Hand-over after the visit to the packing-line supplier

The customer supplies carton sealers and conveyors to machine builders, who put them into their own packing lines. He wants a cobot palletizer on a lift column to sell beside them: a jointed arm with a vacuum head, complete with control cabinet and base. His buyers bolt nothing to the floor and move the station between lines. He expects 300 a year.

**Work**
- It takes cartons from a conveyor 700 mm high at the front and stacks them on two pallets, one each side.
- Pallets are up to 1,200 x 1,000 mm and 140 mm high. Stacks reach 2.2 m above the floor.
- Cartons run from 400 x 300 x 200 to 600 x 400 x 400 mm, up to 14 kg.
- Six cartons a minute, through two shifts.
- The tool flange carries 20 kg, gripper included. Its face is ISO 9409-1-50-4-M6, because machine builders fit grippers of their own.

**Place**
- Footprint without pallets: at most 1.8 x 2.0 m.
- Mass: at most 550 kg. A wide pallet truck (685 mm over its forks, 85 mm high) must get under it.
- Indoor packing halls with cardboard dust; IP54.
- Supply: 220 V single-phase, 3.3 kW. Air: 6 bar through a 12 mm tube.

**Safety**
- The machine builder brings the guard: scanner, light curtain or gate. We need a two-channel input for it.
- When power fails, nothing may sink. When air fails, the carton must stay held for at least 4 s.

**Maker**
We are a robot builder with our own machine shop. At this volume we can pay for patterns and simple moulds, but not for large pressure dies. Two fitters build each station with hand tools, and a joint must be replaceable in the field.

**Design reasoning**

## What the far carton and the top layer ask

The hardest place is the far corner of the lowest layer. With its long side along the station and 25 mm of play, a pallet puts the smallest carton's centre 497 mm back and 1,250 mm out, or 1,345 mm from the base axis. The tool points down, so the wrist axis is 311 mm above the carton, at 651 mm.

An upper arm of 800, a forearm of 730 and a wrist offset of 124 mm give 1,654 mm stretched level. With the shoulder at 1,474 mm they reach √(1,530² − 823²) + 124 = 1,414 mm, or 1,421 mm with the tool's 148 mm side offset. That leaves 76 mm.

| Column | Bottom corner | 2.2 m stack |
|---|---|---|
| Fixed, shoulder 1,474 | reached | stops near 2.1 m |
| Fixed, 205 mm higher, to lower top cartons from 100 mm above | 79 mm short | reached |
| Lift, 200 mm | reached | upper arm cuts the stack's near edge |
| **Lift, 500 mm** | reached | upper arm passes just over 0.1 m above |

With the lift up, the arm still reaches the 700 mm conveyor. The lift therefore moves between layers, not for each carton, and 100 mm/s is enough.

## Standing free between two pallets

A full rectangle of feet would push the pallets out of reach. A plain spine would put the tipping line only 285 mm from the column. A T-shaped base leaves both inner corners free for pallets and moves that line out to 546 mm.

The static arm moment is about 660 N m (estimate). The station's 420 kg, even taken at the cabinet's 0.35 m from the line, resists with 420 × 9.81 × 0.35 = 1,440 N m. Braking adds to the arm's moment. Arm and load act like 660 / 9.81 / 1.65 = 41 kg at the tool, and their sideways pull acts up to 2.6 m above the floor, the wrist's height over the top layer. The controller keeps the tool under 3 m/s², so braking adds 41 × 3 × 2.6 = 320 N m, and the sum of 980 N m stays under 1,440.

When power fails, the brakes stop the arm without the controller, and the shoulder's can pass 960 N m. The tool's speed is therefore capped at 1.5 m/s. Even a dead stop with the lift up then gives the station no more than 41 × 1.5 × 2.6 = 160 N m s. With its centre of mass 0.9 m up (estimate), it rocks with at most 160² / (2 × 420 × 0.9²) = 38 J. That centre lies (1,440 − 660) / (420 × 9.81) = 0.19 m inside the line. To tip, it would have to rise by √(0.9² + 0.19²) − 0.9 = 0.02 m, which takes 82 J.

A carton's longest way, about 3.5 m (estimate), takes 3.5 / 1.5 + 1.5 / 3 = 2.8 s. There and back, that leaves 4.3 of the ten seconds for gripping and setting down. Should the test of a power failure show too little reserve, the 550 kg allowed leaves about 90 kg for ballast.

The beams are 180 x 140 x 4 box section, 106 mm off the floor. The cabinet stands on the spine behind the column. Conduits hang in loops in the 165 mm gap between them, which gives the lift its slack without a cable chain.

## Lifting 157 kg without letting it drop

A carriage outside the column would need a long slot that dust enters. A square mast leaves through one wiper and hides the screw inside. A hoisting belt would drop the arm if it broke, so a ball screw carries the load.

- **Need:** 157 kg × 9.81 = 1.54 kN.
- **Drive:** 3.2 N m × 2 (belt) × 2π / 0.010 m × 0.85 = 3.4 kN.
- **Holding:** the load turns the screw back with 2.5 N m. An 8 N m brake sits on the screw itself, above the belt, so the mast stays up with the belt off. The servo has its own brake too.
- **Guides:** four size 30 blocks, 300 mm apart in height. At the shoulder's 1,170 N m peak each takes 1,170 / 0.3 / 2 = 1.95 kN, against 38 kN.
- **Mast:** 220 x 220 x 5 tube. From upper block to arm foot it bends 0.00006 rad, or 0.1 mm at the tool.

A welded frame is not straight enough for rails. Each rail sits on a machined seat, which is shimmed, lined up by running the mast, then screwed and dowelled.

## Six joints from three drive sizes

Planetary gearmotors need several stages at these ratios and leave little room for cables in the middle. Strain-wave sets with frameless motors do it in one stage round a hollow shaft.

| Axis | Weight asks, N m (estimate) | Motor × ratio × efficiency | Rated / peak, N m |
|---|---|---|---|
| Base | 0 | 6 × 100 × 0.72 | 430 / 738 |
| Shoulder | 661 | 6 × 160 × 0.72 | 688 / 1,170 |
| Elbow | 284 | 3.5 × 120 × 0.75 | 315 / 675 |
| Three wrist axes | up to 47 | 0.75 × 100 × 0.70 | 52 / 107 |

The shoulder at 100:1 would give only 430 N m, hence 160:1. Its brake holds 6 × 160 = 960 N m. The base's output bearing sees about 660 N m of tilt and is allowed 850 in steady work; braking peaks are to be checked with its supplier. Sixteen M5 screws, class 12.9, hold the shoulder drive to the base housing: 16 × 10 kN × 0.15 × 0.081 m = 1.9 kN m by friction.

Each drive is closed and run in on the bench, then screwed to its link. The housing slides over it. Board, encoders and brake come off from the cap's side. In the three large joints, flutes let a key pass the closed drive to its flange screws.

The upper tube is Ø114 x 4. At its turned end, Ø113, 661 N m gives 21 MPa.

## Holding a carton when the air fails

Twenty-four valved ports open into Ø30 holes in the foam: 24 × 707 mm² × 0.07 MPa = 1,190 N with all covered, against 137 N of carton. Valves shut uncovered ports. A 3 l receiver falling from 6 to 3 bar gives 9 l of free air. At 100 l/min that lasts 5.4 s. The gripper weighs about 4 kg, which leaves 16 kg for the carton.

## Pieces and how they are made

| Pieces | Material | Process and what it asks |
|---|---|---|
| Base, column frame, mast | S235 | sawn sections and laser-cut plates, welded; critical threads tapped afterwards |
| Rail seats, block pads | S235 | sawn bar, milled to a shoulder |
| Panels, cabinet | DC01 | laser-cut, bent |
| Seven joint housings | A356 | sand-cast round one core, machined from three open sides |
| Seven caps | A356 | gravity die, 2° draft; 2,100 a year carry the moulds |
| Links, stem, tool flange | 6061-T6 | sawn or turned |
| Rotor shafts, output flanges | C45 | turned; the shafts' seal tracks hardened and ground |
| Cable sleeves | 16MnCr5 | drawn tube, ground, case-hardened |
| Vacuum body, valve plate, pad | 6061-T6, foam | milled, laser-cut, routed |

Motors, reducers, bearings, brakes, guides, ball screw, valves and switchgear are bought.

## Power, leads and stopping

Two 62.5 A supplies share the arm's load at 48 V. All six motors at rated torque and speed take about 120 A before losses, which would draw some 36 A × 220 V = 7.9 kW from the mains. The brief allows 15 A × 220 V = 3.3 kW, so the controller keeps the motors' sum under 35 A at every moment: 35 × 48 / 0.9 = 1.87 kW. The lift and the controls take up to 0.75 kW, which at a power factor of 0.6 counts as 1.25 kW (estimate). Together that is 3.12 kW, or 14.2 A. Lifting the full load at full reach and 1.5 m/s takes 660 × 1.5 / 1.65 / 0.72 = 830 W, half of the 35 × 48 = 1,680 W that the motors may draw. The harness runs from board to board through Ø27 sleeves in the large joints. The air hose is tied outside the links.

The guard, the stop buttons and the enabling switch each have two channels to the safety controller. It stops the axes and 0.5 s later opens two contactors in series. All eight brakes then set.

## Building and servicing it

1. Weld, paint and equip the base.
2. Build the mast with blocks, rails and screw on the bench. Lower it into the column and line up the rails.
3. Bolt on the column and the wired cabinet.
4. Build the arm from the foot outward: drive, housing, board, cap, link.
5. Fit gripper and hose; test stops and earthing.

Eight sunk screws part the whole wrist from the forearm.

## Check against the brief

| Target | Verdict |
|---|---|
| 300 a year | met: patterns and simple moulds only |
| 1,200 x 1,000 pallets, 2.2 m stacks | reach met with the pallets' long side along the station, 76 mm spare at the worst corner; paths to be tested |
| 700 mm conveyor | met at both ends of the lift: even up, the tool reaches √(1,530² − 763²) + 124 = 1,450 mm, and the base ends at 708 |
| 14 kg cartons of the given sizes | weight met: 14 + 4 = 18 kg, and the farthest carton asks about 661 × 1.34 / 1.65 = 537 of the shoulder's 688 N m; grip on porous board to be tested |
| 20 kg at the flange | not shown: with the tool pointing down, shoulder 4 %, elbow and wrist 10 % under rated torque by estimate; weigh the links and measure the drives, and fit stronger motors if they fall short |
| ISO 9409-1-50-4-M6 | met: four M6 on Ø50, Ø31.5 recess, Ø6 pin hole |
| Six a minute, two shifts | to be tested; motor heat and the life of reducers and bearings to be worked out |
| 1.8 x 2.0 m | met: base 1.59 x 1.72 m; the air tube bows out a few centimetres in front |
| 550 kg | met: 420 kg specified; a sum of the pieces gives about 460 kg, to be weighed |
| Pallet truck | beams and feet met from the front: 106 mm high for 85, 1,520 mm between the front feet for 685; about 93 mm under the air hose, the lowest point there, which needs a clip against sagging |
| IP54 | to be tested |
| 220 V, 3.3 kW | power met: 1.87 + 0.75 = 2.62 kW, with the motors capped at 35 A; current 14.2 of 15 A by estimate, to be measured, and the cap lowered if it is exceeded |
| 6 bar, 12 mm tube | met: 12 mm push-in inlet, ejector for 3 to 6 bar |
| Nothing sinks without power | brakes exceed the load: screw 8 to 2.5 N m, shoulder 960 to 661, elbow 720 to 284, wrist 130 to 47; to be tested |
| 4 s without air | 5.4 s calculated; to be tested |
| Guard input | met: 8-pole socket with two channels |
| Stands without floor bolts | met at rest, 660 against 1,440 N m; braking to be tested, also by the brakes alone |
| Built with hand tools, joints replaceable in the field | to be tested |

Weak spots I accept:
- A 1,200 mm square pallet loses its far corners in the lowest layers.
- At the pallet corner beside the cabinet the arm must flip its wrist.
- The arm has no safety-rated force limit, so it runs only behind the guard.
- The ejector's space, 74 x 30 x 14 mm, is small for 300 l/min. Check it before ordering; this stays open, and a larger one needs a new seat on the head.

## The upper buffer

At the upper buffer the lift's rated force, less the load, bends a 38 x 10 mm strip of the column head with 3.4 − 1.54 = 1.9 kN. Its stress must still be worked out, and a rib added if it is too high. The head does not take the short peak. The lift drive's own torque limit is therefore set to rated, which still gives 3.4 kN for a load of 1.54 kN; whether the head also bears the blow of a mast arriving at full speed is to be checked.

That stress, that blow, and a stop by the brakes alone with the lift up, must be checked before release, since a mast forced past its buffer or a tipped station could hurt someone.

design.py (build123d, millimetres) builds the pieces and their assembly, and ends with product, the parts list, where each made piece names the folder of its shop programs. Its other words: bodies: what moves as one, the first standing still; joins: how the copies of a body hold; joints: a tree, each at 0 in the pose drawn; stops: copies that meet at the end of a range; couples: gears, screws, belts and cables; cables: drawn only; order: each copy with the way it comes from, and how far; show: about six seconds of the product at work; carries: the load of its use; yearly: how many are made in a year; spec: the ratings, loads, sizes and flows of such a product; drives: what moves each axis; tools: tool points with their payload; tolerances: datums, sizes and fits that matter, by piece. Part 1 of 6:

FILE: design.py
"""Carton palletizer: a six-axis collaborative arm with a vacuum head, on a lift column, with its cabinet and T-shaped base."""

import math
from collections import defaultdict, namedtuple
from functools import cache

from build123d import *


class Sizes:
    """A named set of sizes."""

    def __init__(self, **sizes):
        self.__dict__.update(sizes)


# ---------------------------------------------------------------- standard sizes

PITCH = {3: 0.5, 4: 0.7, 5: 0.8, 6: 1, 8: 1.25, 10: 1.5, 12: 1.75, 20: 2.5}
TAP_DRILL = {3: 2.5, 4: 3.3, 5: 4.2, 6: 5, 8: 6.8, 10: 8.5, 12: 10.2, 20: 17.5}
CLEAR = {3: 3.4, 4: 4.5, 5: 5.5, 6: 6.6, 8: 9, 10: 11, 12: 13.5}
HEAD = {3: 5.5, 4: 7, 5: 8.5, 6: 10, 8: 13, 10: 16, 12: 18}  # ISO 4762
KEY = {3: 2.5, 4: 3, 5: 4, 6: 5, 8: 6, 10: 8, 12: 10}
COUNTERBORE = {3: 6.2, 4: 8, 5: 9.5, 6: 11, 8: 14, 10: 17.5, 12: 20}
BUTTON_HEAD = {4: (7.6, 2.2), 5: (9.5, 2.75), 6: (10.5, 3.3)}  # ISO 7380
DRILL_POINT = 0.3  # 118 degrees, times the diameter
SUNK_HEAD = 2.24  # ISO 10642, times the thread
SLIP, PRESS, BOND, BEARING_FIT = 0.04, 0.03, 0.1, 0.012  # on the diameter: pilots and retaining compound, press fits, bond lines, k5 seats
LEAD_IN, EDGE = 0.5, 0.3
PORT_PLAY = 0.12  # between a spigot and its pilot in a housing
DIAMOND_WAIST, DIAMOND_FLANK, DIAMOND_NECK, DIAMOND_FIT = 0.88, 30, 1, 0.01  # a diamond pin's g6 head: its width as a share of its diameter, its flanks' angle, its undercut
DIAMOND_GRAMS = {(3, 24): 1, (6, 32): 6, (8, 24): 8, (8, 40): 13}
SQUEEZED = 0.8  # a 1 mm gasket of 40 Shore A between its faces
RIVET_NUT = {6: Sizes(d=9, head=12, length=17), 8: Sizes(d=11, head=14, length=18.5)}  # countersunk, knurled
RIVET_NUT_SHANK = 8

# ---------------------------------------------------------------- base

DECK_Z, DECK_T, DECK_INSET = 250, 4, 6
BEAM_W, BEAM_H, BEAM_T, BEAM_R = 180, 140, 4, 8
BEAM_TOP = DECK_Z - DECK_T
BEAM_Z = BEAM_TOP - BEAM_H / 2
RAIL_Y, RAIL_X0, RAIL_X1 = 285, -757, 528
CROSSBAR_X, CROSSBAR_L = RAIL_X1 + BEAM_W / 2, 1460
SPAN = 2 * RAIL_Y - BEAM_W
TIE_W, TIE_H, TIE_T, TIE_X = 50, 100, 3, -715
BEARER_W, BEARER_H, BEARER_T, BEARER_X = 60, 80, 12, 260
END_T, CHEEK_L, NOSE_H, FOOT_PLATE_T, FOOT_X = 8, 120, 40, 20, 70
FOOT_D, FOOT_M, FOOT_H, FOOT_PAD_T = 80, 20, 192, 3
RAIL_SCREWS_X, RAIL_SCREW_Y = (-643, -393, 278, 477), 354
CROSSBAR_SCREWS = [(x, y) for x in (-69, 69) for y in (-555, 0, 555)]
DECK_BRACKET = Sizes(w=60, h=40, t=6, length=40)
DECK_SCREWS = [(x, side * RAIL_SCREW_Y) for side in (-1, 1) for x in RAIL_SCREWS_X] + [(CROSSBAR_X + x, y) for x, y in CROSSBAR_SCREWS] + [(RAIL_SCREWS_X[-1], 0)]
BELT_WINDOW = (-95, 199, -153, 66)
CONDUIT_AT, CONDUIT_HOLE, CONDUIT_D = (-447, -335), 34, 28
BARB, BARB_L, BARB_HOLE = 0.5, 6, 38
GUARD_T, GUARD_SCREW_Y, BUSH_BORE = 1.5, 150, 11
SIGNAL_AT, HOSE_AT = (-365, 40), (-365, 170)
FLOOR_HOLE_AT, FLOOR_HOLE = (-600, 0), 120
# The cables that pass the cabinet's floor: x, y from the middle of its hole, and diameter
ENTRIES = {"arm": (10, -36, 16), "bus": (38, 18, 8), "lift": (-16, -38, 10), "lower limit": (42, -14, 4), "upper limit": (42, -2, 4), "near side": (20, -8, 4), "far side": (20, 8, 4),
           "near end": (4, -8, 4), "far end": (4, 8, 4), "valve": (-14, 0, 4), "pendant": (-36, 20, 8), "head": (4, 38, 6), "earth": (24, 36, 4), "screw brake": (-30, -14, 4), "run line": (22, 22, 4)}
FEED_Y = 325
AIR_HOLE_AT, RECEIVER_HOLE_AT = [(500, side * 100) for side in (-1, 1)]
SENSOR_X, SENSOR_Y, SENSOR_HOLE, SENSOR_PITCH = 401, 600, 34, 140
SENSOR_PLATE = (165, 40, 3)
SENSOR_D, SENSOR_L = 18, 55
SENSOR_TILT, WEDGE = 15, Sizes(d=25, wall=3, length=5)  # the beams dip onto a pallet's deck of 120 to 150, some 100 to 200 in from its edge
VALVE_AT, VALVE_SIZE, VALVE_PITCH = (390, -85), (70, 130, 52), 110
VALVE_COVER, VALVE_KNOB, VALVE_TAP_AT = 8, (36, 34, 22), (-26, 34)
RECEIVER = Sizes(d=125, length=300, wall=2.5, crown=30, z=180, foot=(350, 28, 4), screw_y=165, drain_y=-60, boss=(20, 14))
RECEIVER_X = BEARER_X + RECEIVER.foot[2] + RECEIVER.d / 2 - 1

# ---------------------------------------------------------------- lift column

COLUMN_W, COLUMN_D, COLUMN_H, PANEL_T, PANEL_FLANGE = 480, 310, 950, 2, 28
COLUMN_TOP = DECK_Z + COLUMN_H
PANEL_Z0, PANEL_Z1 = DECK_Z + 1, COLUMN_TOP - PANEL_T
PANEL_SCREW_X, PANEL_SCREW_PITCH = 224, 420
PANEL_PLAY = 0.3  # on each side between the frame and an end panel's flanges, for their powder coats and the bends; the screws draw the flanges home
FRAME_W, FRAME_D, SOLE_T, HEAD_T, WIPER_T = 472, COLUMN_D - 4 * PANEL_T - 2 * PANEL_PLAY, 15, 10, 3
SOLE_TOP = DECK_Z + SOLE_T
HEAD_Z = PANEL_Z1 - WIPER_T - HEAD_T
FRAME_H, FRAME_Z = HEAD_Z - SOLE_TOP, (HEAD_Z + SOLE_TOP) / 2
POST_W, POST_T = 30, 5
COLUMN_BOLTS = [(x, y) for x in (-219, 219) for y in (-100, -70, 70, 100)]
LID_SCREWS = [(x, y) for x in (-150, 150) for y in (-132, 132)]
STROKE, OVERRUN = 500, 5  # the buffers stand that far beyond each end of the stroke
MAST_W, MAST_T, MAST_R, MAST_Z0, MAST_Z1, MAST_TOP_T = 220, 5, 10, 280, 1217, 15
PAD_W, PAD_T, PAD_L, PAD_SHOULDER = 100, 14, 396, 4
GUIDE = Sizes(w=28, h=26, length=916, z0=267, pitch=80, holes=12, height=42, block_w=90, block_l=98, body_l=70, flange=16, across=72, along=52)  # HGR30 rail and HGW30 block
BLOCK_Z = (326, 626)
GUIDE_X = MAST_W / 2 + PAD_T + GUIDE.height
GUIDE_Z = GUIDE.z0 + GUIDE.length / 2
GUIDE_SCREWS_Z = [GUIDE_Z + (k - (GUIDE.holes - 1) / 2) * GUIDE.pitch for k in range(GUIDE.holes)]
SEAT_W, SEAT_T, SEAT_SHOULDER, SEAT_SCREW_Y, SHIM_W, SHIM_T = 70, 12, 3, 25, 30, 1
SEAT_SCREWS_Z = [z + GUIDE.pitch / 2 for z in GUIDE_SCREWS_Z[::2]]
SEAT_WASHER, SEAT_DOWEL = (8.4, 23, 4), (8, 16)  # DIN 6340 and ISO 2338
UPRIGHT_W, UPRIGHT_D, UPRIGHT_T, FLOAT_HOLE, ACCESS_HOLE, DOWEL_ACCESS = 50, 100, 5, 10, 25, 12
UPRIGHT_X = GUIDE_X + SEAT_T + SHIM_T
NUT_PLATE_Z, NUT_PLATE_T, NUT_PLATE_GAP = 372, 15, 2
BALL = Sizes(d=32, lead=10, top=970, nut_d=50, nut_l=90, flange_d=80, flange_t=12, flats=62, pcd=65, journal=25, end=20)  # SFU3210
SUPPORT = Sizes(w=79, t=27, spigot=63, spigot_l=30, pcd=80, ring=38, m=8, counterbore=15, seat=14)  # FK25 support unit
PEDESTAL_D, PEDESTAL_H, SOLE_HOLE = 105, 45, 56
SUPPORT_Z = SOLE_TOP + PEDESTAL_H
JOURNAL_Z0, JOURNAL_Z1 = SUPPORT_Z - SUPPORT.spigot_l - 2, SUPPORT_Z + SUPPORT.t + 2
SERVO = Sizes(at=(155, -108), w=80, length=215, flange=10, pcd=90, pilot=70, shaft=19)  # 80 mm frame servo
SERVO_PLATE, SERVO_PLATE_T = (76, 195, -150, -28), 8
SERVO_PLATE_SCREWS = [(92, -132), (94, -66), (140, -44)]
SERVO_SPACER = (CLEAR[8], 20, 30)
SERVO_Z = DECK_Z - SERVO_SPACER[2]
LIFT_CABLE_AT, SWITCH_CABLE_AT, LIFT_CABLE_HOLE = (52, -126), (-72, -126), 20
BELT_PITCH, BELT_W, BELT_T, MOTOR_TEETH, SCREW_TEETH = 5, 20, 2.5, 24, 48  # HTD 560-5M
PULLEY_Z0, PULLEY_Z1, BELT_Z, DRIVE_KEY = 179.5, 216, 184, (6, 6, 25)
SCREW_BRAKE = Sizes(d=88, z0=220, z1=DECK_Z, flange_d=120, flange_t=7, pcd=104, hub_d=31, hub_top=252, key_z=221)
BUFFER_D, BUFFER_H, BUFFER_Y = 25, 15, -128
STOP_W, STOP_D = 20, 30
STOP_Z0, STOP_Z1 = SOLE_TOP + BUFFER_H + OVERRUN, HEAD_Z - BUFFER_H - OVERRUN - STROKE
STOP_SCREWS_Z = (STOP_Z0 + 40, (STOP_Z0 + STOP_Z1) / 2, STOP_Z1 - 40)
SWITCH_AT, SWITCH_SIZE, SWITCH_PITCH = (-29, -130), (30, 24, 30), 14
MOUNT_W, MOUNT_T, MOUNT_PCD = 230, 24, 170
MOUNT_Z = MAST_Z1 + MAST_TOP_T

# ---------------------------------------------------------------- cabinet

CAB_T, CAB_W, CAB_BACK, CAB_FRONT, CAB_HOOD = 1.5, 600, -405, -757, -780
CAB_TOP, CAB_SLOPE, CAB_SOFFIT, CAB_FLOOR_T = 1135, 20, 930, 3
CAB_EAVE = CAB_TOP - (CAB_BACK - 2 * CAB_T - CAB_HOOD) * math.tan(math.radians(CAB_SLOPE))
CAB_BOLTS = [(x, y) for x in (-700, -520) for y in (-250, 250)]
OPENING_W, OPENING_Z0, OPENING_Z1 = 520, 290, 900
DOOR_W, DOOR_Z0, DOOR_Z1, DOOR_X, DOOR_D = 596, 262, 925, -779, 19
SEAL_RIM_H, DOOR_SEAL = 17, (8, 5)  # the rim presses the foam from 5 to 3.5
HINGE_Z, HINGE_L, HINGE_AT, HINGE_D, HINGE_NOTCH = (320, 860), 36, (-772, -291), 10, 14
LOCK_Z, LOCK_Y, LOCK_D, TONGUE_L = (400, 790), 232, 22, 40
VENT_AT, VENT_W, VENT_HOLE, VENT_SLATS = (-620, 447), 150, 124, 13
OUTLET_AT = (-620, 800)
BUTTON_X, BUTTONS_Y, STOP_BUTTON_Y, LAMP_AT, BUTTON_HOLE = -600, (-200, -105, -10), 95, (-480, -60), 22.3
TOWER = Sizes(foot_d=60, hinge_z=34, knuckle_d=26, knuckle_w=10, neck_d=20, neck_l=44, d=44, length=120)
# The isolator and the guards' socket are in the far wall, at the operator's end, clear of the pallet; the cord enters by the floor
ISOLATOR_AT, GUARD_SOCKET_AT, MAINS_AT = (-738, 965), (-725, 330), (-660, 150)
CORD_D = 13  # 3 x 4 mm2
BACKPLATE_W, BACKPLATE_Z0, BACKPLATE_Z1, BACKPLATE_T, STANDOFF_L = 500, 300, 890, 4, 16
BACKPLATE_X = CAB_BACK - STANDOFF_L - BACKPLATE_T
BACKPLATE_SCREWS = [(y, z) for y in (-235, 235) for z in (315, 875)]
# Units on the backplate: the y of each copy, z, width, height, depth
UNITS = {"Arm supply": ((-200, -120), 490, 64, 278, 178), "Controller": ((55,), 450, 150, 200, 70), "Lift drive": ((190,), 440, 60, 170, 170), "Brake shunt": ((110,), 640, 160, 50, 40)}
UNIT_TAB = 14
DIN_Z, DIN_L, DIN_SCREWS_Y = 780, 440, (-205, 205)  # EN 60715 top-hat rail 35 x 7.5
# Units on the rail: y, width, height, depth
RAIL_UNITS = {"Breaker": ((176,), 36, 82, 70), "Contactor": ((128, 76), 45, 78, 85), "Safety controller": ((24,), 45, 100, 112), "Control supply": ((-28,), 40, 125, 113),
              "Run supply": ((-78,), 40, 125, 113), "Terminal block": ((-137,), 62, 56, 47), "Arm breaker": ((-186,), 19, 98, 68)}
SHELL_STUD_AT, DOOR_STUD_AT, DECK_STUD_AT = (-660, 420), (-215, 450), (-500, 110)
PENDANT_AT, PENDANT_SIZE, PENDANT_PITCH = (20, 680), (230, 300, 48), 120

# ---------------------------------------------------------------- arm

UPPER_ARM, FOREARM = 800, 730
POSE = Sizes(base=-15, shoulder=12, elbow=114.5)
ARM_FOOT = Sizes(w=190, t=28, d=182, h=114, pocket=160, bolts=156, boss_w=92, boss_h=56, plug_y=22, plug_z=38, plug_m=25, plug_pitch=1.5, clock=POSE.base)
NAME_PLATE, FOOT_WASHER = (86, 44, 1), (13, 24, 2.5)
PILOT_L = 3

# The faces where a drive or a link is screwed on: pilot, screw circle, thread and its depth, the height of the screws' seat, dowel, and the ring that holds them
PORT_50 = Sizes(pilot=130, pcd=162, screws=16, m=5, thread=16.5, screw=25, seat=10, dowel=6, dowel_l=16, ring=22)
PORT_40 = Sizes(pilot=104, pcd=128, screws=16, m=4, thread=13.5, screw=20, seat=8, dowel=5, dowel_l=14, ring=18)
PORT_20 = Sizes(pilot=62, pcd=77, screws=8, m=3, thread=6.5, screw=12, seat=7, dowel=3, dowel_l=10, ring=11)
PORT_SHOULDER = Sizes(pilot=118, pcd=144, screws=8, m=8, thread=14, screw=25, seat=13, dowel=6, dowel_l=16, ring=22)
PORT_ELBOW = Sizes(pilot=110, pcd=133, screws=8, m=5, thread=10, screw=16, seat=8, dowel=4, dowel_l=12, ring=16)

# The drive boards: the notch for the lead to the branch (from x, width), the holes for the ties that hold the twisting leads' plugs, and the sockets,
# which all lie on top: x and y of each mouth, the angle at which its lead leaves, and that lead's height
LARGE_BOARD = Sizes(d=120, t=2.4, hole=26, phase_pitch=19, notch=(40, 13), ties=((-12.5, -20), (12.5, -20), (17, -7), (17, 7)),
                    sockets={"sleeve": (0, -27, 90, 5.2), "branch": (13, 30, 0, 5.2), "wrists": (21, 0, 180, 2.5), "motor": (-53, 0, 180, 7),
                             "bus": (22, 14, 180, 2), "bus on": (30, -25, 0, 2), "encoders": (-45, 32, 180, 2), "brake": (-46, -30, 180, 2), "thermistor": (-36, -41, 180, 2)})
SMALL_BOARD = Sizes(d=66, t=1.6, hole=12, phase_pitch=3.5, notch=(21, 7), ties=((-6.5, -9.5), (6.5, -9.5)),
                    sockets={"sleeve": (0, -13.5, 90, 2.5), "branch": (8.6, 16, 0, 2.5), "motor": (-27, 0, 180, 2.5),
                             "bus": (12, -3, 180, 2), "bus on": (20, -17, 0, 2), "encoders": (-23.7, 14.6, 180, 2), "brake": (-27, -12.2, 180, 2), "thermistor": (-22.8, -19.2, 180, 2)})
TIE_HOLE = 2.5
# The large board's bridge gives its heat through vias and a soft pad to a rib in the cap: the pad's place and size, free and pressed
HEAT_PAD = Sizes(x=-32.5, w=11, l=66, t=2.5, pressed=2)

# Rotor shaft, brake and electronics, which the large and the middle drive share; inner is the outside of the seal and the bearing between shaft and sleeve
LARGE = Sizes(name="large", sleeve=30, sleeve_wall=1.5, bore=32, hub=43, seat=45, rotor_seat=47, collar=49, flat=1, seal=52, bearing=58, code="6809", spring=1.5, inner=37, inner_code="6706", inner_seal_w=4,
              brake_d=96, brake_h=18, brake_pcd=86, brake_m=4, brake_screw=20, brake_nm=6, brake_grams=600, encoder_d=60, encoder_ring=56, board=LARGE_BOARD, harness=6.5, motor_lead=3.5, lead_hole=12, lead_notch=18, lead_x=-71)
SMALL = Sizes(name="small", sleeve=15, sleeve_wall=1, bore=17, hub=24, seat=25, rotor_seat=27, collar=29, flat=0.5, seal=32, bearing=37, code="6805", spring=1, inner=21, inner_code="6702", inner_seal_w=3,
              brake_d=55, brake_h=14, brake_pcd=47, brake_m=3, brake_screw=16, brake_nm=1.3, brake_grams=160, encoder_d=38, encoder_ring=36, board=SMALL_BOARD, harness=3, motor_lead=2, lead_hole=7, lead_notch=10, lead_x=-45)
BEARING_W, INNER_BEARING_W, SEAL_W, SPIGOT_L, WINDING = 7, 4, 4, 2, 4
ENCODER_T, ENCODER_GAP, READER_T, SET_SCREW_L, SPACER_L, SPACER_STUD, EAR_D = 5, 0.5, 2, 4, 10, 12, 8
READER_H = ENCODER_T + 2 * ENCODER_GAP + READER_T
SPLINE_SCREWS, CUP_SCREWS, SLEEVE_PRESS = 16, 8, 0.06
CUP_PIN_ANGLE, PIN_POSITION = 180 / CUP_SCREWS, 0.02  # a cup's pins stand between its screws; the zone for their holes
LIP_ANGLE, SHAFT_LEAD, SLEEVE_LEAD = 15, 1.5, 2  # the cones that open the lip seals
RING_DEPTH, RING_WIDTH = 0.8, 1.35  # the step for an O-ring between two faces, times its cord


def drive_sizes(**sizes):
    """A drive's sizes, with the heights that follow from them, measured from the seam at its output."""
    s = Sizes(**sizes)
    s.ring_z = s.flange_t - s.recess
    s.cup_z = s.ring_z + s.ring_w
    s.spline_z1 = s.cup_z + s.cup_l
    s.spline_z0 = s.spline_z1 - s.spline_w
    s.spigot_l = 2 * s.ring_cord
    s.carrier_z = s.spline_z1 + s.shield_t
    s.web_z0 = s.carrier_z + s.carrier_t
    s.web_z1 = s.web_z0 + s.web_t
    s.shield_z = s.spline_z1 + s.spigot_l + LEAD_IN
    s.hub_z = s.shield_z - SHAFT_LEAD
    s.front_z = s.shield_z + SEAL_W + 1
    s.stator_z0 = s.front_z + BEARING_W + 1 - s.nest
    s.stator_z1 = s.stator_z0 + s.stator_l
    s.rear_z = s.stator_z1 + 2
    s.brake_z = s.rear_z + BEARING_W + s.end_t
    s.encoder_z = s.brake_z + s.rear.brake_h
    s.shaft_z1 = s.encoder_z + ENCODER_GAP + ENCODER_T
    s.absolute_z = s.encoder_z + READER_H + ENCODER_GAP
    s.sleeve_z1 = s.absolute_z + ENCODER_T + SLEEVE_LEAD
    s.board_z = s.encoder_z + READER_H + SPACER_L
    s.mouth_z = s.carrier_z + SPIGOT_L
    s.skirt_l = s.flange_t + 4
    return s


# Strain-wave cup sets of sizes 50, 40 and 20 with their output bearings and frameless motors; nest is how far the end winding reaches over the front bearing
# The largest output bearing has a 133 mm race, and is allowed 850 N m of tilt in steady work
DRIVE_50 = drive_sizes(size=50, port=PORT_50, rear=LARGE, skirt=175, cord=2.5, flange_t=15, recess=2, ring_d=133, ring_w=22, outer=170, pcd=150, m=8, long_screw=65, short_screw=45, flute=10, ring_cord=1.5,
                       cup_d=127, cup_l=62, cup_wall=1.1, boss_d=80, boss_t=5, boss_pcd=60, boss_m=12, boss_screw=40, pin=8, pin_l=40, pin_pcd=68, spline_w=22, pilot=135, shield_t=6,
                       carrier_t=12, carrier_d=123, web_t=12, stator_d=115, stator_l=44, rotor_d=72, nest=4, end_t=5, motor_nm=6, watts=2000, grams=(3900, 2100, 1600, 420, 1200, 2000, 650))
DRIVE_40 = drive_sizes(size=40, port=PORT_40, rear=LARGE, skirt=140, cord=2, flange_t=12, recess=2, ring_d=96, ring_w=20, outer=135, pcd=120, m=6, long_screw=55, short_screw=35, flute=8, ring_cord=1.5,
                       cup_d=101.4, cup_l=51, cup_wall=0.9, boss_d=64, boss_t=4, boss_pcd=47, boss_m=10, boss_screw=35, pin=6, pin_l=32, pin_pcd=55, spline_w=17, pilot=106, shield_t=6,
                       carrier_t=10, carrier_d=108, web_t=10, stator_d=100, stator_l=40, rotor_d=62, nest=4, end_t=5, motor_nm=3.5, watts=1100, grams=(1900, 900, 800, 220, 600, 1250, 330))
DRIVE_20 = drive_sizes(size=20, port=PORT_20, rear=SMALL, skirt=85, cord=1.5, flange_t=7, recess=1.5, ring_d=46, ring_w=16.5, outer=70, pcd=62, m=3, long_screw=30, short_screw=20, flute=0, ring_cord=1,
                       cup_d=50.6, cup_l=29, cup_wall=0.5, boss_d=34, boss_t=3, boss_pcd=25, boss_m=5, boss_screw=25, pin=3, pin_l=24, pin_pcd=29, spline_w=7.5, pilot=54, shield_t=4.5,
                       carrier_t=5.5, carrier_d=56, web_t=6, stator_d=50, stator_l=25, rotor_d=34, nest=0, end_t=3, motor_nm=0.75, watts=400, grams=(390, 160, 110, 35, 85, 160, 45))

# The egg-shaped skins of the three sizes of housing, and their ribbed caps
SKIN_40 = Sizes(size=40, d=184, bulge=22, step=28, wall=5, land=11, screw_inset=6, cap_h=44, cap_t=4, cap_r=9, grooves=8, groove_x=2, groove_pitch=8, groove_w=4.5)
SKIN_32 = Sizes(size=32, d=148, bulge=20, step=26, wall=5, land=11, screw_inset=5, cap_h=30, cap_t=4, cap_r=8, grooves=6, groove_x=-4, groove_pitch=8.5, groove_w=4.5)
SKIN_20 = Sizes(size=20, d=90, bulge=15, step=21, wall=4, land=9.5, screw_inset=6, cap_h=28, cap_t=4, cap_r=5, grooves=4, groove_x=4, groove_pitch=6, groove_w=3)
SEAM_SLANT, SEAM_GAP, TAPER, RIM_H, BLEND, CAST_R = 10, 0.5, 4, 12, 4, 2.5
CAP_DRAFT, CAP_WALL, CAP_SCREW_ANGLE, CAP_GRIP, GROOVE_DEPTH, PANEL_DEPTH = 2, 4, 40, 10, 1.4, 0.6

# Housings: the branch's height over the seam, its diameter and length, the height of the cap's seam on the axis, and the bore in that rim for the board and the driver
# clock turns the screw circle that takes a drive, here and in the arm's foot, so that its screws lie under that drive's flutes in the pose in which the arm is built
BASE_HOUSING = Sizes(skin=SKIN_40, drive=DRIVE_50, port=PORT_50, axis=104, branch_d=182, branch_l=105, seam=184, rim_bore=165, clock=POSE.shoulder)
SHOULDER_HOUSING = Sizes(skin=SKIN_40, drive=DRIVE_50, port=PORT_SHOULDER, axis=95, branch_d=166, branch_l=112, seam=184, rim_bore=165, clock=0)
ELBOW_HOUSING = Sizes(skin=SKIN_32, drive=DRIVE_40, port=PORT_ELBOW, axis=88, branch_d=146, branch_l=90, seam=174, rim_bore=131, clock=0)
FOREARM_HOUSING = Sizes(skin=SKIN_32, drive=None, port=PORT_ELBOW, axis=88, branch_d=146, branch_l=90, seam=156, rim_bore=None, clock=90 - POSE.elbow)
WRIST_HOUSING = Sizes(skin=SKIN_20, drive=DRIVE_20, port=PORT_20, axis=70, branch_d=88, branch_l=54, seam=127, rim_bore=None, clock=0)
# The height of the face of a cap's cooling rib over its seam
RIB_Z = {h.skin: h.drive.board_z + LARGE_BOARD.t + HEAT_PAD.pressed - h.seam for h in (SHOULDER_HOUSING, ELBOW_HOUSING)}

# Links: a tube, its ends turned to the seat's diameter, between two flared fittings
UPPER_TUBE, FORE_TUBE = Sizes(d=114, wall=4, seat=113, m=4), Sizes(d=90, wall=3, seat=89, m=3)
SHOULDER_FITTING = Sizes(port=PORT_SHOULDER, tube=UPPER_TUBE, d=166, rim=9, flare=42, blend=25, sleeve=122, length=72, stop=20, bore=104, screw_at=35)
ELBOW_FITTING = Sizes(port=PORT_ELBOW, tube=UPPER_TUBE, d=146, rim=8, flare=18, blend=16, sleeve=122, length=55, stop=12, bore=100, screw_at=35)
FOREARM_FITTING = Sizes(port=PORT_ELBOW, tube=FORE_TUBE, d=146, rim=7, flare=26, blend=28, sleeve=98, length=72, stop=15, bore=82, screw_at=28)
WRIST_FITTING = Sizes(port=PORT_20, tube=FORE_TUBE, d=88, rim=1, flare=7, sleeve=98, length=52, stop=24, bore=50, screw_at=16)
# The wrist's fitting parts from its sleeve, into which its spigot is screwed from outside
WRIST_SPIGOT = Sizes(z0=8, z1=21.5, bore=66, screws=8, m=4, screw=12, screw_z=15)
UPPER_TUBE.fittings, FORE_TUBE.fittings = (SHOULDER_FITTING, ELBOW_FITTING), (FOREARM_FITTING, WRIST_FITTING)
UPPER_TUBE.length = UPPER_ARM - SHOULDER_HOUSING.branch_l - ELBOW_HOUSING.branch_l - SHOULDER_FITTING.stop - ELBOW_FITTING.stop
FORE_TUBE.length = FOREARM - FOREARM_HOUSING.branch_l - WRIST_HOUSING.branch_l - FOREARM_FITTING.stop - WRIST_FITTING.stop
TUBE_SCREWS = 4
HOSE_D, TIE_BAND, CONDUIT_BAND, TIE_BITE, SIGNAL_D = 20, (4.5, 1.2), (9, 1.5), 0.5, 24
BUNDLE_PITCH = (CONDUIT_D + SIGNAL_D) / 2 + 0.5
UPPER_TIES, FORE_TIES = (200, 632), (172, 600)

# Tool flange ISO 9409-1-50-4-M6, stem and vacuum head
TOOL = Sizes(steps=((88, 13), (76, 24), (63, 42)), pcd=50, m=6, recess=31.5, dowel=6, hollow=44, bore=16)
TOOL_L = TOOL.steps[-1][1]
STEM = Sizes(d=35, length=135, top_d=62, top_t=10, foot_d=76, foot_t=7, pcd=62, pilot=20, bore=14, dowel=4, dowel_x=22)
VACUUM = Sizes(l=365, w=250, h=35, top=4, wall=8, rib=10, corner=3, pocket_r=10.5, passage=22, passage_h=12, plate_t=3, foam_t=25, cup_d=30, valve_d=10)
PORTS = [(x, y) for x in (-147, -89, -31, 31, 89, 147) for y in (-82, -28, 28, 82)]
PLATE_SCREWS = [(x, side * (VACUUM.w - VACUUM.wall - 1) / 2) for x in (-120, 0, 120) for side in (-1, 1)] + [(x, 0) for x in (-177, -60, 60, 177)]
EJECTOR_AT, EJECTOR_SIZE, EJECTOR_PITCH, EJECTOR_PORT = (72, -85), (74, 30, 14), 60, 10
EJECTOR_RING = (14, 1.5)  # O-ring bore and cord
VACUUM_SWITCH_AT, PROBE_AT = (-155, -20), (0, -20)

# ================================================================ features

ON = (Align.CENTER, Align.CENTER, Align.MIN)
UNDER = (Align.CENTER, Align.CENTER, Align.MAX)

# Holes that enter at a plane, against its normal. kind: drill, ream, flat (a counterbore), sink (d is the head's) or tap (d is the thread's)
Holes = namedtuple("Holes", "kind plane at d depth through fine", defaults=(True, None))


def pitch_of(h):
    return h.fine or PITCH[h.d]


def rivet_nut_holes(m, plane, at, wall):
    nut = RIVET_NUT[m]
    return [Holes("drill", plane, at, nut.d, wall), Holes("sink", plane, at, nut.head, (nut.head - nut.d) / 2, False)]


def sin(degrees):
    return math.sin(math.radians(degrees))


def cos(degrees):
    return math.cos(math.radians(degrees))


def tan(degrees):
    return math.tan(math.radians(degrees))


def circle_of(d, count, first=0):
    return [(d / 2 * cos(first + 360 * k / count), d / 2 * sin(first + 360 * k / count)) for k in range(count)]


def above(z):
    return Plane.XY.offset(z)


def below(z):
    """The plane at z that faces down; its y is the piece's -y."""
    return Plane((0, 0, z), (1, 0, 0), (0, 0, -1))


def facing(origin, normal):
    """An upright plane whose y points up."""
    return Plane(origin, Vector(0, 0, 1).cross(Vector(normal)), normal)


def clocked(plane, angle):
    return Plane(plane.location * Rot(0, 0, angle))


def radial(d, z, count, first=0):
    return [facing((x, y, z), (x, y, 0)) for x, y in circle_of(d, count, first)]


def cut(groups):
    """Cuts groups of holes into the part that is being built."""
    for h in groups:
        with Locations(*[h.plane.location * Pos(x, y) for x, y in h.at]):
            if h.kind == "sink":
                Cone(h.d / 2 - h.depth, h.d / 2, h.depth, align=UNDER, mode=Mode.SUBTRACT)
            else:
                Cylinder(h.d / 2, h.depth, align=UNDER, mode=Mode.SUBTRACT)
            if h.kind == "tap" and not h.through:
                Cylinder(TAP_DRILL[h.d] / 2, h.depth + 2 * PITCH[h.d], align=UNDER, mode=Mode.SUBTRACT)
            if h.kind == "ream" and not h.through:
                with Locations((0, 0, -h.depth)):
                    Cone(0, h.d / 2 - 0.1, DRILL_POINT * h.d, align=UNDER, mode=Mode.SUBTRACT)


def disc(d, z0, z1, at=((0, 0),), mode=Mode.ADD):
    with Locations(*[(x, y, z0) for x, y in at]):
        Cylinder(d / 2, z1 - z0, align=ON, mode=mode)


def block(x0, x1, y0, y1, z0, z1, mode=Mode.ADD):
    with Locations(((x0 + x1) / 2, (y0 + y1) / 2, z0)):
        Box(abs(x1 - x0), abs(y1 - y0), z1 - z0, align=ON, mode=mode)


def outline(points, plane=Plane.XY):
    """A sketch through corners (x, y), or (x, y, radius) where they are rounded."""
    corners = [p[:2] for p in points]
    if sum(a[0] * b[1] - b[0] * a[1] for a, b in zip(corners, corners[1:] + corners[:1])) < 0:
        corners.reverse()
    with BuildSketch(plane) as sketch:
        Polygon(*corners, align=None)
        for x, y, radius in (p for p in points if len(p) == 3):
            fillet(sketch.vertices().sort_by_distance((x, y, 0))[0], radius)
    return sketch.sketch


def rectangle(x0, x1, y0, y1, radius, plane=Plane.XY):
    return outline([(x0, y0, radius), (x1, y0, radius), (x1, y1, radius), (x0, y1, radius)], plane)


def broken(profile, size=LEAD_IN):
    """A half section (radius, z), counter-clockwise, with its square outer edges chamfered."""
    out = []
    for a, b, c in zip(profile[-1:] + profile[:-1], profile, profile[1:] + profile[:1]):
        (ux, uy), (vx, vy) = (b[0] - a[0], b[1] - a[1]), (c[0] - b[0], c[1] - b[1])
        u, v = math.hypot(ux, uy), math.hypot(vx, vy)
        if b[0] > 0 and ux * vy - uy * vx > 0.99 * u * v and min(u, v) >= 2.4 * size:
            out += [(b[0] - ux / u * size, b[1] - uy / u * size), (b[0] + vx / v * size, b[1] + vy / v * size)]
        else:
            out.append(b)
    return out


def top_edges(builder):
    return builder.faces().sort_by(Axis.Z)[-1].outer_wire().edges()


def steps(bores, rounds):
    """A half section from its bores and its outer diameters, each a list of (diameter, z from, z to) that rises."""
    side = lambda rows: [(d / 2, z) for d, z0, z1 in rows for z in (z0, z1)]
    return side(rounds) + side(bores)[::-1]


def turn(profile, mode=Mode.ADD):
    revolve(outline(profile, Plane.XZ), Axis.Z, mode=mode)


def box_section(w, h, wall, radius, plane):
    with BuildSketch(plane) as sketch:
        RectangleRounded(w, h, radius)
        RectangleRounded(w - 2 * wall, h - 2 * wall, radius - wall, mode=Mode.SUBTRACT)
    return sketch.sketch


def threads_of(groups):
    """The tapped holes among groups of holes, as a piece lists them."""
    return [{"male": False, "d": h.d, "pitch": pitch_of(h), "from": list(h.plane.from_local_coords((x, y, 0))), "to": list(h.plane.from_local_coords((x, y, -h.depth)))}
            for h in groups if h.kind == "tap" for x, y in h.at]


def thread(male, d, pitch, z0, z1):
    return [{"male": male, "d": d, "pitch": pitch, "from": [0, 0, z0], "to": [0, 0, z1]}]


# ================================================================ fasteners


def hex_socket(key, z, depth):
    with BuildSketch(above(z)) as socket:
        RegularPolygon(key / 2, 6, major_radius=False)
    extrude(socket.sketch, -depth, mode=Mode.SUBTRACT)


def hexagon(across, z0, z1):
    with BuildSketch(above(z0)) as flats:
        RegularPolygon(across / 2, 6, major_radius=False)
    extrude(flats.sketch, z1 - z0)


@cache
def make_cap_screw(m, length):
    with BuildPart() as screw:
        turn([(0, -length), (m / 2, -length), (m / 2, 0), (HEAD[m] / 2, 0), (HEAD[m] / 2, 0.9 * m), (HEAD[m] / 2 - 0.1 * m, m), (0, m)])
        hex_socket(KEY[m], m, m / 2)
    return screw.part


@cache
def make_button_screw(m, length):
    d, high = BUTTON_HEAD[m]
    with BuildPart() as screw:
        with BuildSketch(Plane.XZ):
            with BuildLine():
                Polyline((0.4 * m, high), (0, high), (0, -length), (m / 2, -length), (m / 2, 0), (d / 2, 0), (d / 2, 0.15 * high))
                RadiusArc((d / 2, 0.15 * high), (0.4 * m, high), -d / 2)
            make_face()
        revolve(axis=Axis.Z)
        hex_socket(0.6 * m, high, 0.6 * high)
    return screw.part


@cache
def make_sunk_screw(m, length):
    with BuildPart() as screw:
        turn([(0, -length), (m / 2, -length), (m / 2, -(SUNK_HEAD - 1) * m / 2), (SUNK_HEAD * m / 2, 0), (0, 0)])
        hex_socket(0.6 * m, 0, 0.4 * m)
    return screw.part


@cache
def make_set_screw(m, length):
    with BuildPart() as screw:
        turn([(0, -length), (m / 3, -length), (m / 2, m / 6 - length), (m / 2, 0), (0, 0)])
        hex_socket(m / 2, 0, m / 2)
    return screw.part


@cache
def make_dowel(d, length):
    with BuildPart() as pin:
        turn(broken([(0, 0), (d / 2, 0), (d / 2, length), (0, length)], d / 10))
    return pin.part


@cache
def make_diamond_pin(d, length, shank):
    """Its round shank is pressed in; its head bears on two lands, toward +y and -y."""
    waist = DIAMOND_WAIST * d / 2
    tip = waist / tan(DIAMOND_FLANK)
    with BuildPart() as pin:
        turn(broken(steps([(0, 0, length)], [(d, 0, shank - DIAMOND_NECK), (0.75 * d, shank - DIAMOND_NECK, shank), (d - DIAMOND_FIT, shank, length)]), d / 20))
        with BuildSketch(above(shank)):
            Circle(d)
            Polygon((waist, 0), (0, tip), (-waist, 0), (0, -tip), align=None, mode=Mode.SUBTRACT)
        extrude(amount=length - shank, mode=Mode.SUBTRACT)
    return pin.part


@cache
def make_nut(m, across, high):
    with BuildPart() as nut:
        hexagon(across, 0, high)
        disc(m, 0, high, mode=Mode.SUBTRACT)
    return nut.part


@cache
def make_rivet_nut(m):
    # It is drawn without the collar that setting raises behind the wall
    r, head, length = RIVET_NUT[m].d / 2, RIVET_NUT[m].head / 2, RIVET_NUT[m].length
    with BuildPart() as nut:
        turn([(m / 2, -length), (r, -length), (r, r - head), (head, 0), (m / 2 + 0.5, 0), (m / 2 + 0.5, -RIVET_NUT_SHANK), (m / 2, -RIVET_NUT_SHANK)])
    return nut.part


@cache
def make_earth_stud():
    with BuildPart() as stud:
        disc(12, 0, 2)
        disc(6, 2, 12)
    return stud.part


@cache
def make_o_ring(bore, cord):
    with BuildPart() as ring:
        Torus((bore + cord) / 2, cord / 2)
    return ring.part


@cache
def make_ring(bore, outside, high):
    """Washers, seals and springs, drawn as they sit."""
    with BuildPart() as ring:
        turn(broken(steps([(bore, 0, high)], [(outside, 0, high)]), EDGE))
    return ring.part


@cache
def make_spacer():
    with BuildPart() as spacer:
        hexagon(5.5, 0, SPACER_L)
        disc(3, -SPACER_STUD, 0)
        disc(3, 0.8, SPACER_L, mode=Mode.SUBTRACT)
    return spacer.part


# ================================================================ base


def rail_holes(side):
    """A spine rail lies along x, with its middle on the axis; side is -1 for the near one."""
    y, top = side * RAIL_Y, above(BEAM_H / 2)
    outer, inner = facing((SENSOR_X, side * BEAM_W / 2, 0), (0, side, 0)), facing((0, -side * BEAM_W / 2, 0), (0, -side, 0))
    holes = [*rivet_nut_holes(6, top, [(x, side * RAIL_SCREW_Y - y) for x in RAIL_SCREWS_X], BEAM_T),
             *rivet_nut_holes(8, top, [(x, at - y) for x, at in CAB_BOLTS if at * side > 0], BEAM_T),
             Holes("tap", outer, [(-SENSOR_PITCH / 2, 0), (SENSOR_PITCH / 2, 0)], 4, BEAM_T),
             Holes("drill", outer, [(0, 0)], SENSOR_HOLE, BEAM_T),
             Holes("drill", inner, [(side * SENSOR_X, 0)], SENSOR_HOLE, BEAM_T)]
    if side < 0:
        holes += [Holes("drill", top, [(CONDUIT_AT[0], CONDUIT_AT[1] - y)], BARB_HOLE, BEAM_T), Holes("drill", inner, [(side * CONDUIT_AT[0], 0)], CONDUIT_HOLE, BEAM_T)]
    return holes


@cache
def make_spine_rail(side):
    with BuildPart() as rail:
        extrude(box_section(BEAM_W, BEAM_H, BEAM_T, BEAM_R, Plane.YZ.offset(RAIL_X0)), RAIL_X1 - RAIL_X0)
        cut(rail_holes(side))
    return rail.part


CROSSBAR_HOLES = [*rivet_nut_holes(6, above(BEAM_H / 2), CROSSBAR_SCREWS, BEAM_T),
                  Holes("tap", facing((-BEAM_W / 2, 0, 0), (-1, 0, 0)), [(y + d / 2, 0) for y in (-SENSOR_Y, SENSOR_Y) for d in (-SENSOR_PITCH, SENSOR_PITCH)], 4, BEAM_T),
                  Holes("drill", facing((-BEAM_W / 2, 0, 0), (-1, 0, 0)), [(-SENSOR_Y, 0), (0, 0), (SENSOR_Y, 0)], SENSOR_HOLE, BEAM_T)]


@cache
def make_crossbar():
    with BuildPart() as bar:
        extrude(box_section(BEAM_W, BEAM_H, BEAM_T, BEAM_R, Plane.XZ), CROSSBAR_L / 2, both=True)
        cut(CROSSBAR_HOLES)
    return bar.part


@cache
def make_rear_tie():
    with BuildPart() as tie:
        extrude(box_section(TIE_W, TIE_H, TIE_T, 2 * TIE_T, Plane.XZ), SPAN / 2, both=True)
    return tie.part


RECEIVER_SCREWS = [(side * RECEIVER.screw_y, 0) for side in (-1, 1)]
BEARER_HOLES = [Holes("tap", below(0), [(BEARER_X - x, y) for x, y in COLUMN_BOLTS if x > 0], 12, BEARER_T),
                Holes("tap", above(BEARER_H), [(BEARER_T / 2, -GUARD_SCREW_Y), (BEARER_T / 2, GUARD_SCREW_Y)], 5, 11, False),
                Holes("tap", facing((0, 0, BEAM_TOP - RECEIVER.z), (-1, 0, 0)), RECEIVER_SCREWS, 6, BEARER_T)]
GUARD_SCREWS = [(side * (BEARER_X - BEARER_T / 2), y) for side in (-1, 1) for y in (-GUARD_SCREW_Y, GUARD_SCREW_Y)]


@cache
def make_bearer():
    """An angle under the column's bolts, drawn upside down."""
    with BuildPart() as bearer:
        extrude(outline([(0, 0), (BEARER_W, 0), (BEARER_W, BEARER_T), (BEARER_T, BEARER_T), (BEARER_T, BEARER_H), (0, BEARER_H)], Plane.XZ), SPAN / 2, both=True)
        cut(BEARER_HOLES)
    return bearer.part


DECK_BRACKET_HOLES = [Holes("tap", below(0), [(RAIL_X1 - RAIL_SCREWS_X[-1], 0)], 6, DECK_BRACKET.t)]


@cache
def make_deck_bracket():
    """An angle on the crossbar for the deck's middle screw, drawn upside down."""
    w, h, t = DECK_BRACKET.w, DECK_BRACKET.h, DECK_BRACKET.t
    with BuildPart() as bracket:
        extrude(outline([(0, 0), (w, 0), (w, t), (t, t), (t, h), (0, h)], Plane.XZ), DECK_BRACKET.length / 2, both=True)
        cut(DECK_BRACKET_HOLES)
    return bracket.part


@cache
def make_belt_guard():
    """It shuts the box of rails and bearers under the lift's belt."""
    with BuildPart() as guard:
        extrude(rectangle(-BEARER_X, BEARER_X, 2 - SPAN / 2, SPAN / 2 - 2, 5), GUARD_T)
        chamfer(guard.faces().filter_by(Plane.XY).edges(), EDGE)
        disc(CLEAR[5], 0, GUARD_T, GUARD_SCREWS, Mode.SUBTRACT)
        disc(LIFT_CABLE_HOLE, 0, GUARD_T, [LIFT_CABLE_AT, SWITCH_CABLE_AT], Mode.SUBTRACT)
    return guard.part


@cache
def make_end_plate():
    with BuildPart() as plate:
        block(-BEAM_W / 2, BEAM_W / 2, 0, BEAM_H, 0, END_T)
    return plate.part


@cache
def make_cheek():
    with BuildPart() as cheek:
        extrude(outline([(0, 0), (CHEEK_L, NOSE_H - FOOT_PLATE_T, 2), (CHEEK_L, NOSE_H, 2), (0, BEAM_H)]), END_T)
    return cheek.part


FOOT_PLATE_HOLES = [Holes("tap", above(FOOT_PLATE_T), [(FOOT_X - END_T, 0)], FOOT_M, FOOT_PLATE_T)]


@cache
def make_foot_plate():
    with BuildPart() as plate:
        block(0, CHEEK_L, END_T - BEAM_W / 2, BEAM_W / 2 - END_T, 0, FOOT_PLATE_T)
        cut(FOOT_PLATE_HOLES)
    return plate.part


@cache
def make_levelling_foot():
    with BuildPart() as foot:
        turn([(0, FOOT_PAD_T), (FOOT_D / 2, FOOT_PAD_T), (FOOT_D / 2, 8), (16, 28), (12, 32), (FOOT_M / 2, 32), (FOOT_M / 2, FOOT_H - 2), (FOOT_M / 2 - 2, FOOT_H), (0, FOOT_H)])
        hexagon(24, 32, 42)
    return foot.part


@cache
def make_foot_pad():
    """It keeps the station from sliding when the base axis brakes."""
    with BuildPart() as pad:
        disc(FOOT_D - 4, 0, FOOT_PAD_T)
    return pad.part


VALVE_SCREWS = [(VALVE_AT[0], VALVE_AT[1] + d / 2) for d in (-VALVE_PITCH, VALVE_PITCH)]
DECK_HOLES = [Holes("tap", above(DECK_T), VALVE_SCREWS, 4, DECK_T)]


@cache
def make_deck():
    spine, reach, x0, x1 = RAIL_Y + BEAM_W / 2 - DECK_INSET, CROSSBAR_L / 2 + END_T, RAIL_X1 + DECK_INSET / 2, RAIL_X1 + BEAM_W - DECK_INSET / 2
    half = [(RAIL_X0 - END_T, spine, 3), (x0, spine, 3), (x0, reach, 3), (x1, reach, 3)]
    with BuildPart() as deck:
        extrude(outline(half + [(x, -y, r) for x, y, r in half[::-1]]), DECK_T)
        chamfer(deck.faces().filter_by(Plane.XY).edges(), EDGE)
        extrude(rectangle(*BELT_WINDOW, 10), DECK_T, mode=Mode.SUBTRACT)
        for at, d in ((DECK_SCREWS, CLEAR[6]), (CAB_BOLTS, CLEAR[8]), (COLUMN_BOLTS, CLEAR[12]), ([CONDUIT_AT, SIGNAL_AT, HOSE_AT, AIR_HOLE_AT, RECEIVER_HOLE_AT, MAINS_AT], CONDUIT_HOLE), ([FLOOR_HOLE_AT], FLOOR_HOLE)):
            disc(d, 0, DECK_T, at, Mode.SUBTRACT)
        cut(DECK_HOLES)
    return deck.part

@cache
def make_sensor_plate():
    length, width, t = SENSOR_PLATE
    with BuildPart() as plate:
        with BuildSketch():
            SlotOverall(length, width)
            Circle(SENSOR_D / 2 + 1.25, mode=Mode.SUBTRACT)
            with GridLocations(SENSOR_PITCH, 0, 2, 1):
                Circle(CLEAR[4] / 2, mode=Mode.SUBTRACT)
        extrude(amount=t)
    return plate.part


@cache
def make_sensor_wedge():
    """One on each side of the plate gives the sensor and its nut square seats."""
    with BuildPart() as wedge:
        turn(steps([(WEDGE.d - 2 * WEDGE.wall, 0, 2 * WEDGE.length)], [(WEDGE.d, 0, 2 * WEDGE.length)]))
        split(bisect_by=Plane((0, 0, WEDGE.length), z_dir=(-sin(SENSOR_TILT), 0, cos(SENSOR_TILT))), keep=Keep.BOTTOM)
    return wedge.part


@cache
def make_pallet_sensor():
    with BuildPart() as sensor:
        turn([(0, -SENSOR_L), (SENSOR_D / 2, -SENSOR_L), (SENSOR_D / 2, 0), (12, 0), (12, 4), (9, 6), (0, 6)])
    return sensor.part


@cache
def make_air_valve():
    """Filter, pressure switch, non-return valve, regulator and solenoid valve under one cover, with push-in fittings at both ends and one on top for the receiver."""
    (w, length, high), (knob_d, knob_h, knob_y) = VALVE_SIZE, VALVE_KNOB
    body = lambda inset, z: rectangle(inset - w / 2, w / 2 - inset, inset + 20 - length / 2, length / 2 - 20 - inset, 4 - inset, above(z))
    with BuildPart() as valve:
        extrude(rectangle(-w / 2, w / 2, -length / 2, length / 2, 4), 6)
        extrude(body(0, 6), high - VALVE_COVER - 7)
        extrude(body(1, 6), high - 6)
        extrude(body(0, high), -VALVE_COVER)
        disc(4, high - 1.5, high, [(side * w / 5, 30 - length / 2) for side in (-1, 1)], Mode.SUBTRACT)
        disc(knob_d, high, high + knob_h, [(0, knob_y)])
        disc(15, high, high + 18, [VALVE_TAP_AT])
        for side in (-1, 1):
            with Locations(facing((0, side * (length / 2 - 20), 30), (0, side, 0))):
                Cylinder(10, 4, align=ON)
        disc(CLEAR[4], 0, 6, [(0, -VALVE_PITCH / 2), (0, VALVE_PITCH / 2)], Mode.SUBTRACT)
    return valve.part


@cache
def make_valve_coil():
    w, length, high = VALVE_SIZE
    with BuildPart() as coil:
        block(-w / 2 - 22, -w / 2, 2, 38, 10, high - 8)
        block(-w / 2 - 54, -w / 2 - 22, 4, 36, 8, high + 14)
    return coil.part


@cache
def make_air_receiver():
    """It lies along y, with its foot toward -x, its port toward +x and its drain cock under it."""
    r, (foot_l, foot_h, foot_t), (boss_d, boss_l), back = RECEIVER, RECEIVER.foot, RECEIVER.boss, BEARER_X - RECEIVER_X
    section = lambda inset: outline([(0, inset - r.length / 2), (r.d / 2 - inset, inset - r.length / 2, r.crown - inset), (r.d / 2 - inset, r.length / 2 - inset, r.crown - inset), (0, r.length / 2 - inset)])
    with BuildPart() as receiver:
        revolve(section(0), Axis.Y)
        block(back, back + foot_t, -foot_l / 2, foot_l / 2, -foot_h / 2, foot_h / 2)
        with Locations(facing((0, RECEIVER_HOLE_AT[1], 0), (1, 0, 0)), Pos(0, r.drain_y, 0) * below(0).location):
            Cylinder(boss_d / 2, r.d / 2 + boss_l, align=ON)
        revolve(section(r.wall), Axis.Y, mode=Mode.SUBTRACT)
        cut([Holes("drill", facing((back + foot_t, 0, 0), (1, 0, 0)), RECEIVER_SCREWS, CLEAR[6], foot_t), Holes("drill", facing((r.d / 2 + boss_l, RECEIVER_HOLE_AT[1], 0), (1, 0, 0)), [(0, 0)], 8, 2 * boss_l)])
    return receiver.part


def barbed(bore, hole, wall):
    """The half section of a shank that snaps into a hole in a wall."""
    catch, r = -wall - 0.1, hole / 2 - 0.15
    return [(bore / 2, catch - BARB_L), (r - BARB, catch - BARB_L), (hole / 2 + BARB, catch), (r, catch), (r, 0)]


@cache
def make_conduit_gland(d):
    bore = d + 0.5
    with BuildPart() as gland:
        turn(barbed(bore, CONDUIT_HOLE, DECK_T) + [(23, 0), (23, 5), (19, 5), (19, 14), (bore / 2, 14)])
    return gland.part


@cache
def make_snap_bush(wall):
    with BuildPart() as bush:
        turn(barbed(BUSH_BORE, LIFT_CABLE_HOLE, wall) + [(LIFT_CABLE_HOLE / 2 + 2, 0), (LIFT_CABLE_HOLE / 2 + 2, 1.5), (BUSH_BORE / 2, 1.5)])
    return bush.part


@cache
def make_entry_plate():
    """It shuts the cabinet's floor, and grips each cable in a membrane."""
    with BuildPart() as plate:
        turn(barbed(FLOOR_HOLE - 6, FLOOR_HOLE, CAB_FLOOR_T + DECK_T) + [(FLOOR_HOLE / 2 - 3, 0)])
        disc(FLOOR_HOLE + 12, 0, 3)
        for x, y, d in ENTRIES.values():
            disc(d + 0.2, 0, 3, [(x, y)], Mode.SUBTRACT)
    return plate.part


# ================================================================ lift column

SUPPORT_SCREWS = circle_of(SUPPORT.pcd, 4, 45)
SWITCH_SCREWS = [(SWITCH_AT[0] - 6, SWITCH_AT[1] + d / 2) for d in (-SWITCH_PITCH, SWITCH_PITCH)]
SCREW_BRAKE_SCREWS = circle_of(SCREW_BRAKE.pcd, 3, 90)
SOLE_HOLES = [Holes("tap", above(SOLE_T), at, m, SOLE_T) for at, m in ((SUPPORT_SCREWS, SUPPORT.m), (SERVO_PLATE_SCREWS + [(0, BUFFER_Y)], 8), (SCREW_BRAKE_SCREWS, 6), (SWITCH_SCREWS, 4))]
HEAD_HOLES = [Holes("tap", above(HEAD_T), LID_SCREWS, 5, HEAD_T), Holes("tap", above(HEAD_T), [(0, BUFFER_Y)], 8, HEAD_T), Holes("tap", above(HEAD_T), SWITCH_SCREWS, 4, HEAD_T)]


@cache
def make_column_sole():
    x, y, room = FRAME_W / 2, FRAME_D / 2, SERVO.w / 2 + 7
    x0, x1, y1 = SERVO.at[0] - room, SERVO.at[0] + room, SERVO.at[1] + room
    with BuildPart() as sole:
        extrude(outline([(-x, -y), (x0, -y), (x0, y1, 8), (x1, y1, 8), (x1, -y), (x, -y), (x, y), (-x, y)]), SOLE_T)
        for at, d in ((COLUMN_BOLTS, CLEAR[12]), ([(0, 0)], SOLE_HOLE), ([LIFT_CABLE_AT, SWITCH_CABLE_AT], LIFT_CABLE_HOLE)):
            disc(d, 0, SOLE_T, at, Mode.SUBTRACT)
        cut(SOLE_HOLES)
    return sole.part


@cache
def make_column_head():
    """The mast comes down through it with its guides on."""
    mast, wide = MAST_W / 2 + 3, PAD_W / 2 + 3
    half = [(mast, -mast, 8), (mast, -wide, 5), (UPRIGHT_X, -wide, 5), (UPRIGHT_X, wide, 5), (mast, wide, 5), (mast, mast, 8)]
    with BuildPart() as head:
        block(-FRAME_W / 2, FRAME_W / 2, -FRAME_D / 2, FRAME_D / 2, 0, HEAD_T)
        extrude(outline(half + [(-x, -y, r) for x, y, r in half]), HEAD_T, mode=Mode.SUBTRACT)
        cut(HEAD_HOLES)
    return head.part


SEAT_SCREWS = [(y, z) for z in SEAT_SCREWS_Z for y in (-SEAT_SCREW_Y, SEAT_SCREW_Y)]
SEAT_DOWELS = [(0, SEAT_SCREWS_Z[0]), (0, SEAT_SCREWS_Z[-1])]
# The screws of a rail's seat go in with their washers from outside the upright, through holes in its outer wall, and float in its inner wall
# The dowels' holes are reamed through upright and seat together once the mast runs free; here each piece gets its own
OUTER_WALL, INNER_WALL = (facing((x, 0, -SOLE_TOP), (1, 0, 0)) for x in (UPRIGHT_W / 2, UPRIGHT_T - UPRIGHT_W / 2))
UPRIGHT_HOLES = [Holes("drill", OUTER_WALL, SEAT_SCREWS, ACCESS_HOLE, UPRIGHT_T), Holes("drill", OUTER_WALL, SEAT_DOWELS, DOWEL_ACCESS, UPRIGHT_T),
                 Holes("drill", INNER_WALL, SEAT_SCREWS, FLOAT_HOLE, UPRIGHT_T), Holes("ream", INNER_WALL, SEAT_DOWELS, SEAT_DOWEL[0] - PRESS, UPRIGHT_T)]


@cache
def make_upright():
    with BuildPart() as upright:
        extrude(box_section(UPRIGHT_W, UPRIGHT_D, UPRIGHT_T, 2 * UPRIGHT_T, Plane.XY), FRAME_H)
        cut(UPRIGHT_HOLES)
    return upright.part


SEAT_HOLES = [Holes("tap", below(0), at, 8, t) for at, t in (([(z - GUIDE_Z, 0) for z in GUIDE_SCREWS_Z] + [(z - GUIDE_Z, SEAT_SCREW_Y) for z in SEAT_SCREWS_Z], SEAT_T),
                                                               ([(z - GUIDE_Z, -SEAT_SCREW_Y) for z in SEAT_SCREWS_Z], SEAT_T + SEAT_SHOULDER))]
SEAT_HOLES += [Holes("ream", below(0), [(z - GUIDE_Z, y) for y, z in SEAT_DOWELS], SEAT_DOWEL[0] - PRESS, SEAT_T)]


@cache
def make_rail_seat():
    """Its shoulder keeps the rail straight. It is lined up by running the mast, and only then tightened and dowelled to its upright."""
    with BuildPart() as seat:
        block(-GUIDE.length / 2, GUIDE.length / 2, -SEAT_W / 2, SEAT_W / 2, 0, SEAT_T)
        block(-GUIDE.length / 2, GUIDE.length / 2, GUIDE.w / 2, SEAT_W / 2, SEAT_T, SEAT_T + SEAT_SHOULDER)
        cut(SEAT_HOLES)
    return seat.part


@cache
def make_seat_shim():
    """Shims of 0.2 to 2 take up what the welded frame strays; each is picked to suit its gap, and slides in round its slackened screws."""
    with BuildPart() as shim:
        with BuildSketch():
            RectangleRounded(UPRIGHT_D - 4 * UPRIGHT_T, SHIM_W, 2)
            with Locations((-SEAT_SCREW_Y - CLEAR[8] / 2, 0)):
                SlotOverall(UPRIGHT_D, CLEAR[8], align=(Align.MIN, Align.CENTER), mode=Mode.SUBTRACT)
        extrude(amount=SHIM_T)
    return shim.part


PANEL_SCREWS_Z = [FRAME_Z + k * PANEL_SCREW_PITCH for k in (-1, 0, 1)]
POST_HOLES = [Holes("tap", facing((FRAME_W / 2 - PANEL_SCREW_X, 0, 0), (0, -1, 0)), [(0, z - FRAME_Z) for z in PANEL_SCREWS_Z], 5, POST_T)]


@cache
def make_corner_post():
    with BuildPart() as post:
        extrude(outline([(0, 0), (POST_W, 0), (POST_W, POST_T), (POST_T, POST_T), (POST_T, POST_W), (0, POST_W)]), FRAME_H / 2, both=True)
        cut(POST_HOLES)
    return post.part


@cache
def make_face_panel():
    with BuildPart() as panel:
        extrude(rectangle(PANEL_T - COLUMN_W / 2, COLUMN_W / 2 - PANEL_T, PANEL_Z0, PANEL_Z1, 1), PANEL_T)
        chamfer(top_edges(panel), EDGE)
        disc(CLEAR[5], 0, PANEL_T, [(side * PANEL_SCREW_X, z) for side in (-1, 1) for z in PANEL_SCREWS_Z], Mode.SUBTRACT)
    return panel.part
